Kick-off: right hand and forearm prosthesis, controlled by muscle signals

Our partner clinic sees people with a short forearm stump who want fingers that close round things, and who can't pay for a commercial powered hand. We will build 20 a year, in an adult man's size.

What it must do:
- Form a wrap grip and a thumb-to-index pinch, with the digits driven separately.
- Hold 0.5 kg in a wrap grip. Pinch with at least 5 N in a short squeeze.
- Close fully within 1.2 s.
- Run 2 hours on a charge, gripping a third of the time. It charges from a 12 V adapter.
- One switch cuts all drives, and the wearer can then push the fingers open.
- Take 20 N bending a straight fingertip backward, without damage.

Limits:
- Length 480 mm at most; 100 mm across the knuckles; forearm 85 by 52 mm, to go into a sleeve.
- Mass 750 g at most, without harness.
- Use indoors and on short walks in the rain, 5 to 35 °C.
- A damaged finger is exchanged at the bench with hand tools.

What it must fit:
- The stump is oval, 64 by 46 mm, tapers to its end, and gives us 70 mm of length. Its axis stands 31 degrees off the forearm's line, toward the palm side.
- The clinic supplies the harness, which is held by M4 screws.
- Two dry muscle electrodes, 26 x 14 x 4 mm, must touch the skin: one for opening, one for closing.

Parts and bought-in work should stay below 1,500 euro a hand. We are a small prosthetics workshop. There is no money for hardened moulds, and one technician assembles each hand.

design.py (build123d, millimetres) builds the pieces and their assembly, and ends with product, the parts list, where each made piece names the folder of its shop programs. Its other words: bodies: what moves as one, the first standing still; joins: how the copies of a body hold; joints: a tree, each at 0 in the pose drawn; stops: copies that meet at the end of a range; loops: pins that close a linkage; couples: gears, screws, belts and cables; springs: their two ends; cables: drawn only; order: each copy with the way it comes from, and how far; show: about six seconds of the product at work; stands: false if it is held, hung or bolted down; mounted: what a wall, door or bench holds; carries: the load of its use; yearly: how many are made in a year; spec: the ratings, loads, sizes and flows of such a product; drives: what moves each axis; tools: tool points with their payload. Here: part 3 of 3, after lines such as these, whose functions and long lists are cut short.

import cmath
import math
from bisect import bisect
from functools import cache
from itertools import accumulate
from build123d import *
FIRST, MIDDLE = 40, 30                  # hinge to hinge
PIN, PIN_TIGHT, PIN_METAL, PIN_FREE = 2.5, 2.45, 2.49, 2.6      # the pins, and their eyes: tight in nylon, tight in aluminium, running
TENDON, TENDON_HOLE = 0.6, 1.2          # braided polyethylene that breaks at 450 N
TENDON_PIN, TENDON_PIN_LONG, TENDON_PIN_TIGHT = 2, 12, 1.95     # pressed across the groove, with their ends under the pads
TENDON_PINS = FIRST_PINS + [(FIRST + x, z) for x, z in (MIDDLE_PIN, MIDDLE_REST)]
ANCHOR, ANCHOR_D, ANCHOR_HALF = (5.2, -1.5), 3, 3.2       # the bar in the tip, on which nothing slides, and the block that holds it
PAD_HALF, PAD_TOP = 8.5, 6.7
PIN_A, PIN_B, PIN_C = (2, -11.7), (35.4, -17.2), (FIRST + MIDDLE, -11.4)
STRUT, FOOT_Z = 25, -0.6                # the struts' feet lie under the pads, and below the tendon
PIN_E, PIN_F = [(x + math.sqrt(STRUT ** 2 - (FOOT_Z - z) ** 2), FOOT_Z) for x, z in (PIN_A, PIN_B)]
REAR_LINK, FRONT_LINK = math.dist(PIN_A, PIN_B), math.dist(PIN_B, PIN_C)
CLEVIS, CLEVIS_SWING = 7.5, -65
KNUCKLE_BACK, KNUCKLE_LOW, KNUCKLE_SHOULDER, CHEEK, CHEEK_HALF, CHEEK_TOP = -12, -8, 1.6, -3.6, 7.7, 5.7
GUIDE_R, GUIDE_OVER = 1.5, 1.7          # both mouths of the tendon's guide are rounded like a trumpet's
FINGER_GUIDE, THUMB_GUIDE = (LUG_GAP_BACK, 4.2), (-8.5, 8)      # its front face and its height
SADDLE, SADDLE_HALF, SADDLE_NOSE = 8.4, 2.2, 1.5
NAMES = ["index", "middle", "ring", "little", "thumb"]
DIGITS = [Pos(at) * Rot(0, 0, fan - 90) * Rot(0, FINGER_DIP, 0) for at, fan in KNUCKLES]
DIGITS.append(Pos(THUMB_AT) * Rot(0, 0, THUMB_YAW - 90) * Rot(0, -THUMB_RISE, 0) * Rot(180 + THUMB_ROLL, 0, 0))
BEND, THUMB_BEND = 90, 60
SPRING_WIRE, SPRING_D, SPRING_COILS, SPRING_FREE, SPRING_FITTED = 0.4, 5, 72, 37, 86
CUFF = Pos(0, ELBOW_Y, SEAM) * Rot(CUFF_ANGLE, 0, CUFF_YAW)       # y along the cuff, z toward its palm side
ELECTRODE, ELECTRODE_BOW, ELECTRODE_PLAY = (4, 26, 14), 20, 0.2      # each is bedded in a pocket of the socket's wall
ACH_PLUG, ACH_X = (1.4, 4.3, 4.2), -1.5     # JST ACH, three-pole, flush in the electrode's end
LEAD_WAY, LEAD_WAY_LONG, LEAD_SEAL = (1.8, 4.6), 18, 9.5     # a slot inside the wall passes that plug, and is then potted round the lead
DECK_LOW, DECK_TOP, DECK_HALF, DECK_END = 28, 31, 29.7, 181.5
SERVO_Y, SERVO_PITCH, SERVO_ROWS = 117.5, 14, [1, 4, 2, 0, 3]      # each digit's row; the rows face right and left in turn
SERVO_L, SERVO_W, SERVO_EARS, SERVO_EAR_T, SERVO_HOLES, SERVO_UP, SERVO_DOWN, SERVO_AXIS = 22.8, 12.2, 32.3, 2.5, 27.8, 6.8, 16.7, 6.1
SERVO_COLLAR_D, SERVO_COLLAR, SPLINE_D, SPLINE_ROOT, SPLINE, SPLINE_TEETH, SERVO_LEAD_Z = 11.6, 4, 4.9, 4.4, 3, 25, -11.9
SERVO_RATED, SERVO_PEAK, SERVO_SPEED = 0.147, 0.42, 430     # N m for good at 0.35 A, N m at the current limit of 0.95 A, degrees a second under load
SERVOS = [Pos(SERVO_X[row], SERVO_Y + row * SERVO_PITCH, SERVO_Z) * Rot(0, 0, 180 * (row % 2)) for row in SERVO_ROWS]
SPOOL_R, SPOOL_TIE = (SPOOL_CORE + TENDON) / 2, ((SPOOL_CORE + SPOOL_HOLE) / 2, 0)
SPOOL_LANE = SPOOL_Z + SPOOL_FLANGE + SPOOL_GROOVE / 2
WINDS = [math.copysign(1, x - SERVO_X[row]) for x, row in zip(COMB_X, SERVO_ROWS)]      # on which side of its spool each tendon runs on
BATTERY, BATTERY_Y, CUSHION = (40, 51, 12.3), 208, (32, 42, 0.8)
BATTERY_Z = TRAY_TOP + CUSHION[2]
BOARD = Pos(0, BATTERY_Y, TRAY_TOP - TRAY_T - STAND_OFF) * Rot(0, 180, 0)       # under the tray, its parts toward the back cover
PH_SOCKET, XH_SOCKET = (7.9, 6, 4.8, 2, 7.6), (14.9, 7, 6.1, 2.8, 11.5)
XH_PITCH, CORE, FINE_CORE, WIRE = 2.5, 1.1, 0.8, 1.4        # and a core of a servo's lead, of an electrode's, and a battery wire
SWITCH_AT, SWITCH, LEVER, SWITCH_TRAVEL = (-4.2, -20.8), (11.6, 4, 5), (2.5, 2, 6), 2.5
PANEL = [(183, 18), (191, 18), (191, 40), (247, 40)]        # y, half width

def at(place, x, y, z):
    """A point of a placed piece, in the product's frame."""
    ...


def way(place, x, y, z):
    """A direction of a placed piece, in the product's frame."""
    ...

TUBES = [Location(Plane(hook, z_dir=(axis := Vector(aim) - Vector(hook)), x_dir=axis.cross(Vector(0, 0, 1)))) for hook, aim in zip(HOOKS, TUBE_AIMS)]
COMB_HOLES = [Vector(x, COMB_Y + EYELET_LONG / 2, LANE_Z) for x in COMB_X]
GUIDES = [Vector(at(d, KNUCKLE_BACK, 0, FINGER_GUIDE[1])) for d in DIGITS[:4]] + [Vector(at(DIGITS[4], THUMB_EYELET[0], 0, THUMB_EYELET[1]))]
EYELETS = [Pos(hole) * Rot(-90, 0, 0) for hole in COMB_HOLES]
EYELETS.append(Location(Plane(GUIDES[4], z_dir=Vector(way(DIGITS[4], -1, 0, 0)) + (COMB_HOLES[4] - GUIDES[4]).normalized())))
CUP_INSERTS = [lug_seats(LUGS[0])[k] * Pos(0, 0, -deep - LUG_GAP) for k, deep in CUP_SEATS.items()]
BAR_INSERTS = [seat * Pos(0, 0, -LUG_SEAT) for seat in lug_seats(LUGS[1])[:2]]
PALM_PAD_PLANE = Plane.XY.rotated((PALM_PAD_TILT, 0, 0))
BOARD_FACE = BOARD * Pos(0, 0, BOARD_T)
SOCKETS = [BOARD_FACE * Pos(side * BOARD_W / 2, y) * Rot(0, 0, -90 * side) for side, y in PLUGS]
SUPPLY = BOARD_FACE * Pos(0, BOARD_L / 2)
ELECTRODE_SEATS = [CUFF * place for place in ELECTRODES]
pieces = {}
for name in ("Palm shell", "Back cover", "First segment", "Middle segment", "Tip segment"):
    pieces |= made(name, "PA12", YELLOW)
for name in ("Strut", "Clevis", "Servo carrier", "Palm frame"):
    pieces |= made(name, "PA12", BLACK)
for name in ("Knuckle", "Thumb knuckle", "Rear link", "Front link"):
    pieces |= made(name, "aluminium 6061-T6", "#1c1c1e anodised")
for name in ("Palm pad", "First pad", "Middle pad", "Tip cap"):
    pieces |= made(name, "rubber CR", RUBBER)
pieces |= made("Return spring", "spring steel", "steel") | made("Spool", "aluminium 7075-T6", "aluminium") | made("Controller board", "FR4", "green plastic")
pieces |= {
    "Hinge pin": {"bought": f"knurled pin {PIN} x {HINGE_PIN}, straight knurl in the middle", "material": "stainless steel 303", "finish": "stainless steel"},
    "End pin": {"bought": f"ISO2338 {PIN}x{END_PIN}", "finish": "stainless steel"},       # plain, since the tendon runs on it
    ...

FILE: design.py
# What a digit's drive gives: 42 N of tendon for good and 120 N in a short squeeze, on the knuckle's own lever in the straight digit, less friction.
# In the pinch the levers are 6.4 and 9: a fingertip then presses with up to 6.5 N and holds with 2.1 N, the thumb's with up to 9 N.
KNUCKLE_LEVERS, KNUCKLE_TAKES, EFFICIENCY = (3.5, 5.3), (9.1, 8.4), (0.87, 0.8)      # finger and thumb: lever, tendon taken up over the range, what friction leaves
LEAD_X, LEAD_OUT, LAYER, LEAD_RISE = 22, 25.2, 1.2, 3.6     # the servos' leads lie in a stack on each side under the deck, and climb to the board
UP, DOWN, AHEAD, BEHIND = (0, 0, 1), (0, 0, -1), (0, -1, 0), (0, 1, 0)


def copies(name, *numbers):
    return [f"{name}-{n}" for n in numbers]


def put(names, side=UP, travel=15):
    return {"put": [names] if isinstance(names, str) else names, "from": side, "travel": travel}


def hinge(name, on, moves, digit, pin, limits=None, after=None):
    return ({"name": name, "type": "hinge", "on": on, "moves": moves, "at": at(digit, pin[0], 0, pin[1]), "axis": way(digit, 0, -1, 0)}
            | ({"range": limits} if limits else {}) | ({"after": after} if after else {}))


def flat_lead(route, core, colours):
    """Three cores lying side by side; each point of the route comes with the way that the lead runs there and, if it doesn't lie level, the way across it."""
    runs = [(Vector(p), Vector(w).normalized(), Vector(*across) if across else Vector(w).cross(Vector(UP)).normalized()) for p, w, *across in route]
    return [{"d": core, "finish": f"{colour} plastic", "through": [["frame", tuple(p + across * core * k), tuple(w)] for p, w, across in runs]}
            for k, colour in zip((-1, 0, 1), colours)]


def into_plug(socket_place):
    return at(socket_place, 0, PH_SOCKET[3], PH_SOCKET[2] / 2), way(socket_place, 0, -1, 0)


def servo_lead(servo, row, socket_place):
    """Out of the servo's end, back along its layer of the stack, and up into its plug."""
    (x, y, z), plug = at(servo, SERVO_AXIS, 0, SERVO_LEAD_Z), into_plug(socket_place)
    s, layer, last = math.copysign(1, x), z + (2 - row // 2) * LAYER * (row < 4), plug[0][1] - 5
    route = [((x - s, y, z), (s, 0, 0)), ((x + s * 0.4, y, z), (s, 0, 0)), ((s * LEAD_X, y + 5, z), BEHIND)]
    route += [((s * LEAD_X, along, layer), BEHIND) for along in (y + 15, DECK_END - 5) if y + 15 <= along <= DECK_END - 5]
    route += [((s * LEAD_OUT, PANEL[1][0] - 1, layer + LEAD_RISE), BEHIND)] * (last > PANEL[1][0] + 5)
    route += [((s * LEAD_OUT, last, min(plug[0][2], layer + LEAD_RISE + 1.2)), (0, 1, 0.2)), plug]
    return flat_lead(route, CORE, ("brown", "red", "orange"))


def clevis_turn(knuckle_angle, middle_angle, end_angle):
    """How far the clevis swings on the rear link to lie along its spring, which leaves the saddle at a tangent."""
    def meet(p, from_p, q, from_q):
        along = (from_p ** 2 - from_q ** 2 + abs(q - p) ** 2) / (2 * abs(q - p))
        return p + (q - p) / abs(q - p) * complex(along, -math.sqrt(from_p ** 2 - along ** 2))
    first, middle, tip = (cmath.rect(1, math.radians(angle)) for angle in accumulate((knuckle_angle, middle_angle, end_angle)))
    b = meet(FIRST * first + (complex(*PIN_F) - FIRST) * middle, STRUT, FIRST * first + MIDDLE * middle + 1j * PIN_C[1] * tip, FRONT_LINK)
    a = meet(complex(*PIN_E) * first, STRUT, b, REAR_LINK)
    pull = a * cmath.rect(1, math.asin((SADDLE + SPRING_D / 2) / abs(a)))
    turn = round(math.degrees(cmath.phase(pull * (complex(*PIN_B) - complex(*PIN_A)) / (b - a))))
    return min(max(turn, CLEVIS_SWING), 0) if knuckle_angle or middle_angle else 0


bodies, joints, loops, couples, stops, springs, cables, drives, joins, digit_steps = {"frame": []}, [], [], [], [], [], [], [], [], []
for n, (name, digit, tube, servo, winds) in enumerate(zip(NAMES, DIGITS, TUBES, SERVOS, WINDS), 1):
    first, middle, tip, strut_1, strut_2, rear, front, clevis, spool, root_joint, middle_joint, end_joint = (f"{name} {part}" for part in (
        "first segment", "middle segment", "tip", "first strut", "middle strut", "rear link", "front link", "clevis", "spool", "knuckle", "middle joint", "end joint"))
    thumb = name == "thumb"
    one = lambda piece, row=0: "Thumb knuckle-1" if thumb and piece == "Knuckle" else f"{piece}-{n + 5 * row}"
    bend, (guide_x, guide_z) = (THUMB_BEND, THUMB_GUIDE) if thumb else (BEND, FINGER_GUIDE)
    along, across, palm = way(digit, 1, 0, 0), way(digit, 0, 1, 0), way(digit, 0, 0, 1)
    back, rearward = way(digit, 0, 0, -1), way(digit, -1, 0, 0)
    comb, guide, shaft = COMB_HOLES[n - 1], GUIDES[n - 1], at(servo, 0, 0, SPOOL_LANE)
    bodies |= {first: [one("First segment"), one("First pad"), one("Hinge pin"), one("Strut pin"), one("Tendon pin"), one("Tendon pin", 1)],
               middle: [one("Middle segment"), one("Middle pad"), one("End pin"), one("Strut pin", 1), one("Tendon pin", 2), one("Tendon pin", 3)],
               tip: [one("Tip segment"), one("Tip cap")], strut_1: [one("Strut")], strut_2: [one("Strut", 1)],
               rear: [one("Rear link"), one("Link pin"), one("Link pin", 1)], front: [one("Front link"), one("Link pin", 2)],
               clevis: [one("Clevis")], spool: [one("Servo output"), one("Spool"), one("Spool screw")]}
    joins += [[one(pin, row), one(seat), "press"] for pin, row, seat in (
        ("Knuckle pin", 0, "Knuckle"), ("Hinge pin", 0, "First segment"), ("Strut pin", 0, "First segment"), ("Tendon pin", 0, "First segment"), ("Tendon pin", 1, "First segment"),
        ("End pin", 0, "Middle segment"), ("Strut pin", 1, "Middle segment"), ("Tendon pin", 2, "Middle segment"), ("Tendon pin", 3, "Middle segment"),
        ("Link pin", 0, "Rear link"), ("Link pin", 1, "Rear link"), ("Link pin", 2, "Front link"))]
    joins += [[one("First pad"), one("First segment"), "glue"], [one("Middle pad"), one("Middle segment"), "glue"], [one("Tip cap"), one("Tip segment"), "glue"],
              [one("Anchor pin"), "Palm frame-1", "press"]]
    # One tendon closes the three joints and one spring opens them; nothing gears them to each other. The knuckle closes first, then the middle and
    # the end joint, each until its segment meets the object or its stop. The spool takes up 23.4 in all, in 385 degrees; only the knuckle's share is coupled
    joints += [hinge(root_joint, "frame", first, digit, (0, 0), [0, bend]),
               hinge(middle_joint, first, middle, digit, (FIRST, 0), [0, BEND], {root_joint: 25, end_joint: 0, clevis: -20}),
               hinge(end_joint, middle, tip, digit, (FIRST + MIDDLE, 0), [0, BEND], {root_joint: 25, middle_joint: 0, clevis: -20}),
               hinge(strut_1, first, strut_1, digit, PIN_E), hinge(strut_2, middle, strut_2, digit, PIN_F), hinge(front, tip, front, digit, PIN_C),
               hinge(rear, front, rear, digit, PIN_B), hinge(clevis, rear, clevis, digit, PIN_A, [CLEVIS_SWING, 0], {root_joint: 0, middle_joint: BEND, end_joint: BEND}),
               {"name": spool, "type": "hinge", "on": "frame", "moves": spool, "at": shaft, "axis": (0, 0, winds)}]
    loops += [{"between": [rear, link], "at": at(digit, x, 0, z), "axis": across} for link, (x, z) in ((strut_1, PIN_A), (strut_2, PIN_B))]
    ratio = math.degrees(KNUCKLE_TAKES[thumb] / SPOOL_R) / bend
    couples.append({"follows": spool, "drive": root_joint, "ratio": round(ratio, 2), "cable": True})
    stops += [{"joint": joint, "at": end, "between": [one(moving), one(met)]} for joint, closed, moving, met in (
        (root_joint, bend, "First segment", "Knuckle"), (middle_joint, BEND, "Middle segment", "First segment"), (end_joint, BEND, "Tip segment", "Middle segment")) for end in (0, closed)]
    # the spring bends round the knuckle's saddle, behind the pin, so it opens the digit in every pose; listed from hook to hook
    springs.append({"copy": one("Return spring"), "from": [clevis, at(tube, 0, 0, 0)], "to": ["frame", at(tube, 0, 0, SPRING_FITTED)]})
    gearing = KNUCKLE_LEVERS[thumb] / SPOOL_R * EFFICIENCY[thumb]
    drives.append({"joint": root_joint, "by": [one("Servo case"), one("Servo output")],
                   "rated": round(SERVO_RATED * gearing, 2), "peak": round(SERVO_PEAK * gearing, 2), "speed": round(SERVO_SPEED / ratio, -1)})

    # tendon: from its bar in the tip, over the end pin and along the tendon pins, through the knuckle's guide and the comb to the spool; its turns on the drum aren't drawn
    r = TENDON / 2
    on_pins = [(body, x, z + side * (TENDON_PIN / 2 + r)) for body, side, (x, z) in zip((first, first, middle, middle), (-1, -1, -1, 1), TENDON_PINS)]
    bearings = [(middle, FIRST + MIDDLE, PIN / 2 + r), *on_pins[::-1], ("frame", guide_x - GUIDE_R, guide_z), ("frame", KNUCKLE_BACK + GUIDE_R, guide_z)]
    hitch = Vector(-ANCHOR[0], 0, PIN - ANCHOR[1]).normalized()
    free = (comb - guide).normalized()
    tendon = [[tip, at(digit, *(Vector(FIRST + MIDDLE + ANCHOR[0], 0, ANCHOR[1]) + hitch * ANCHOR_D / 2)), way(digit, *hitch)]]
    tendon += [[body, at(digit, x, 0, z), rearward] for body, x, z in bearings]
    tendon += [["frame", tuple(guide - Vector(rearward) * 3), rearward], ["frame", tuple(guide), way(EYELETS[5], 0, 0, 1)]] * thumb
    tendon += [["frame", tuple(point), tuple(free)] for point in (guide + free * 3, comb - free * 4)]
    tendon += [["frame", tuple(comb), BEHIND], [spool, (shaft[0] + winds * SPOOL_R, *shaft[1:]), BEHIND]]
    cables += [{"d": TENDON, "finish": "black cord", "through": tendon}, *servo_lead(servo, SERVO_ROWS[n - 1], SOCKETS[n - 1])]

    digit_steps.append({"group": name, "steps": [
        {"put": [one("First segment")]}, put(one("Strut"), back, 25), put([one("Strut pin"), one("Tendon pin"), one("Tendon pin", 1)], across, 20),
        put(one("Middle segment"), along, 20), put(one("Hinge pin"), across, 20),
        put(one("Strut", 1), back, 25), put([one("Strut pin", 1), one("Tendon pin", 2), one("Tendon pin", 3)], across, 20),
        put(one("Tip segment"), along, 20), put(one("End pin"), across, 20), put(one("Front link"), back, 20), put(one("Link pin", 2), across),
        put(one("Rear link"), back, 20), put(one("Link pin", 1), across), put(one("Clevis"), rearward), put(one("Link pin"), across),
        put(one("Knuckle"), rearward, 20), put(one("Knuckle pin"), across, 20),
        put([one("First pad"), one("Middle pad")], palm), put(one("Tip cap"), along, 30)]})

# Rails
#   7.4 V, 5 A:  the battery, which protects and balances its own cells, by a five-pole plug (two poles each way, and its thermistor) to the board's 5 A fuse.
#                It stays in the arm, under the shell's closed roof.
#   12 V, 1 A:   a mains adapter's magnetic plug goes on the socket in the oval, and locks the drives out. Behind a fuse and a blocking diode the board's LTC4002
#                charges at 1 A to 8.4 V, with the main switch on or off; it stops below 3 and above 46 degrees at the thermistor, and lights the amber lamp.
#   5 V, 5 A:    the board's TPS565208 step-down, through a shunt that an INA180 reads. Five servos, each with its own driver and encoder, hang on plugs 1 to 5
#                by flat three-core leads, and share one serial bus. Each reports position, current and temperature, and closes under a current limit:
#                0.95 A for a squeeze of 3 s, then 0.35 A, its rating, to hold. Five hold on 1.3 A from the battery; holding a third of the time, a charge lasts up to 2.3 h.
#                Nothing locks a grip: without current the digits give way, as they must for the stop.
#                At switch-on each winds in until its tendon is taut, which takes up bedding and creep.
#   5 V, 120 mA: an MCP1703 behind the main switch, for the ATtiny1614, the two electrodes on plugs 6 and 7, and the buzzer, which takes 100 mA while it sounds. The step-down runs only while the ATtiny enables it,
#                so the main switch is the stop: it cuts every drive, and the digits can be pushed open. The button beside it sets the thresholds on the wearer;
#                the green lamp shows on and low battery, and the buzzer warns when the last 0.1 Ah is reached or servos or pack get hot.
for s, seat, socket_place in zip((1, -1), ELECTRODE_SEATS, SOCKETS[5:]):      # electrode leads, through the socket's wall and down beside the ribs
    route = [(at(seat, ACH_X - inward, -ELECTRODE[1] / 2 - run, 0), way(seat, 0, -1, 0), way(seat, 0, 0, 1)) for run, inward in ((0, 0), (LEAD_SEAL + 1, 0), (LEAD_WAY_LONG, 1.3))]
    route += [((s * 31, 233, 26), (-0.2 * s, -0.8, -0.6)), into_plug(socket_place)]
    cables += flat_lead(route, FINE_CORE, ("black", "grey", "white"))
for k, colour in enumerate(("red", "red", "yellow", "black", "black"), -2):      # the battery's wires, round the end of its tray
    (x, y, z), outlet = at(SUPPLY, k * XH_PITCH, XH_SOCKET[3], XH_SOCKET[2] / 2), BATTERY_Z + BATTERY[2] / 2 - 1
    cables.append({"d": WIRE, "finish": f"{colour} rubber", "through": [
        ["frame", (x, y, z), BEHIND], ["frame", (x, y + 7, (z + outlet) / 2), UP], ["frame", (x, BATTERY_Y + BATTERY[1] / 2, outlet), AHEAD]]})

bodies["lever"] = ["Switch lever-1"]
joints.append({"name": "main switch", "type": "slide", "on": "frame", "moves": "lever", "at": at(BOARD_FACE, *SWITCH_AT, SWITCH[2]), "axis": way(BOARD, 1, 0, 0),
               "range": [0, SWITCH_TRAVEL], "holds_by": ["Switch lever-1", "Switch housing-1"]})
stops += [{"joint": "main switch", "at": end, "between": ["Switch lever-1", "Switch housing-1"]} for end in (0, SWITCH_TRAVEL)]
five, four, seven = range(1, 6), range(1, 5), range(1, 8)
joins += [[name, seat, "press"] for seat, names in (
    ("Back cover-1", copies("Insert", *five)), ("Palm frame-1", ["Insert-6"]), ("Palm shell-1", copies("Insert", *range(7, 14)) + copies("Harness insert", *four)),
    ("Servo carrier-1", copies("Board insert", *four))) for name in names]
joins += [[f"{kind} plug-{n}", f"{kind} socket-{n}", "press"] for kind, numbers in (("Lead", seven), ("Supply", [1])) for n in numbers]
# the liner grips the socket by itself, and is peeled off the electrodes to be washed; they stay in their pockets, bedded in the sealant that pots their leads
joins += [["Liner-1", "Palm shell-1", "press"], *[[f"Electrode plug-{n}", f"Electrode-{n}", "press"] for n in (1, 2)]]
joins += [[name, "Palm shell-1", "glue"] for name in copies("Electrode", 1, 2) + copies("Lead seal", 1, 2)]
# the palm pad is left unglued over the thumb's slot, and folds back for the key that frees the thumb
joins += [["Palm pad-1", "Palm shell-1", "glue"], ["Battery-1", "Battery cushion-1", "glue"], ["Battery cushion-1", "Servo carrier-1", "glue"]]
joins += [[name, "Palm frame-1", "glue"] for name in copies("Eyelet", *range(1, 7))]
joins += [[name, "Controller board-1", "solder"] for name in copies("Lead socket", *seven) + ["Supply socket-1", "Charge socket-1", "Switch housing-1", "Buzzer-1"]]

# All that wears is reached with the back cover off. Four screws free the carrier with servos, battery and board, which then hangs out on the tendons' spare turns;
# one screw frees a finger. Before the carrier goes in, each tendon is threaded through its well's window and its spool's flange, and the spool is screwed on.
# An electrode's lead is pushed through its slot from the forearm, small plug first, and plugged in before the electrode is set through the liner's window.
order = [*digit_steps,
         {"group": "board", "steps": [{"put": ["Controller board-1"]}, put(copies("Lead socket", *seven) + ["Supply socket-1", "Charge socket-1", "Buzzer-1"], DOWN),
                                      put(["Switch housing-1", "Switch lever-1"], DOWN)]},
         {"group": "drives", "steps": [
             {"put": ["Servo carrier-1"]}, put(copies("Board insert", *four), DOWN), *[put([f"Servo case-{n}", f"Servo output-{n}"], DOWN, 20) for n in five],
             put(copies("Tapping screw", *range(1, 11)), DOWN, 25), put(copies("Spool", *five)), put(copies("Spool screw", *five)),
             put("@board", DOWN), put(copies("Board screw", *four), DOWN), put("Battery cushion-1"), put("Battery-1", UP, 25),
             *[put(f"Lead plug-{n}", way(SOCKETS[n - 1], 0, 1, 0), 8) for n in five], put("Supply plug-1", BEHIND, 8)]},
         {"group": "frame", "steps": [{"put": ["Palm frame-1"]}, put("Insert-6"), *[put(f"Eyelet-{n}", way(place, 0, 0, -1), 5) for n, place in enumerate(EYELETS, 1)]]},
         {"group": "cover", "steps": [{"put": ["Back cover-1"]}, put(copies("Insert", *five))]},
         *[{"group": f"electrode {n}", "steps": [{"put": [f"Electrode-{n}"]}, put(f"Electrode plug-{n}", way(CUFF, 0, -1, 0), 6)]} for n in (1, 2)],
         {"put": ["Palm shell-1"]}, put(copies("Insert", *range(7, 14)), DOWN),
         *[put(f"Harness insert-{n}", way(seat, 0, 0, 1)) for n, seat in enumerate(BAR_INSERTS + CUP_INSERTS, 1)],
         put("@frame", DOWN, 70), put(copies("Shell screw", 7, 8, 9), DOWN, 25), put("Shell screw-6"),
         *[step for n, (name, digit, tube) in enumerate(zip(NAMES, DIGITS, TUBES), 1) for step in (
             put("@" + name, way(digit, 1, 0, 0), 40), put(f"Knuckle screw-{n}", way(digit, 0, 0, 1 if name == "thumb" else -1), 30),
             put(f"Return spring-{n}", way(tube, 0, 0, 1), 90), put(f"Anchor pin-{n}", way(tube, 0, 1, 0), 9))],
         put("@drives", DOWN, 50), put(copies("Shell screw", *range(10, 14)), DOWN, 25),
         put("Liner-1", way(CUFF, 0, 1, 0), 80),
         *[{"put": [f"@electrode {n}"], "path": [way(seat, -14, 0, 0), way(seat, 0, 60, 0)]} for n, seat in enumerate(ELECTRODE_SEATS, 1)],
         {"put": copies("Lead seal", 1, 2), "in_place": "poured"}, *[put(f"Lead plug-{n}", way(SOCKETS[n - 1], 0, 1, 0), 8) for n in (6, 7)],
         put("@cover", DOWN, 50), put(copies("Shell screw", *five), UP, 50),
         {"put": ["Palm pad-1"], "path": [tuple(PALM_PAD_PLANE.z_dir * 8), (90, 0, 0)]}]


def grip(poses, stage, seconds):
    """Each digit's three angles, of which only the first so many have been reached."""
    move = {}
    for name, pose in zip(NAMES, poses):
        angles = [angle * (k < stage) for k, angle in enumerate(pose)]
        move |= dict(zip((f"{name} {joint}" for joint in ("knuckle", "middle joint", "end joint", "clevis")), [*angles, clevis_turn(*angles)]))
    return {"move": move, "seconds": seconds}


OPEN = (0, 0, 0)
PINCH = [(45, 0, 0), OPEN, OPEN, OPEN, (40, 0, 0)]      # thumb against index finger, pad to pad
WRAP = [(7, 47, 24), (30, 31, 41), (4, 70, 3), (0, 34, 46), (0, 29, 58)]       # round a bottle of 75, which stops each segment in turn
COUNT = [OPEN, OPEN, (90, 90, 45), (90, 90, 45), (55, 0, 0)]

product = {
    "name": "Myoelectric hand and forearm prosthesis", "yearly": 20, "pieces": pieces, "bodies": bodies, "joins": joins, "joints": joints, "loops": loops,
    "couples": couples, "stops": stops, "springs": springs, "cables": cables, "drives": drives, "order": order,
    "tools": [{"on": f"Middle pad-{n}", "at": at(digit, FIRST + MIDDLE / 2, 0, PAD_TOP), "payload_kg": 0.125} for n, digit in enumerate(DIGITS[:4], 1)],       # 0.5 kg in a wrap grip
    "carries": [{"on": copies("Middle pad", 1, 2, 3, 4), "newtons": 5}],
    "show": [grip(PINCH, 1, 0.9), grip(PINCH, 0, 0.6), *[grip(poses, stage, 0.45) for poses in (WRAP, COUNT) for stage in (1, 2, 3, 2, 1, 0)]],
    "spec": {"grams": 580, "volts": 7.4, "run_hours": 2},
    "stands": False, "mounted": ["Palm shell-1"]}       # the wearer's arm and harness hold it by its socket
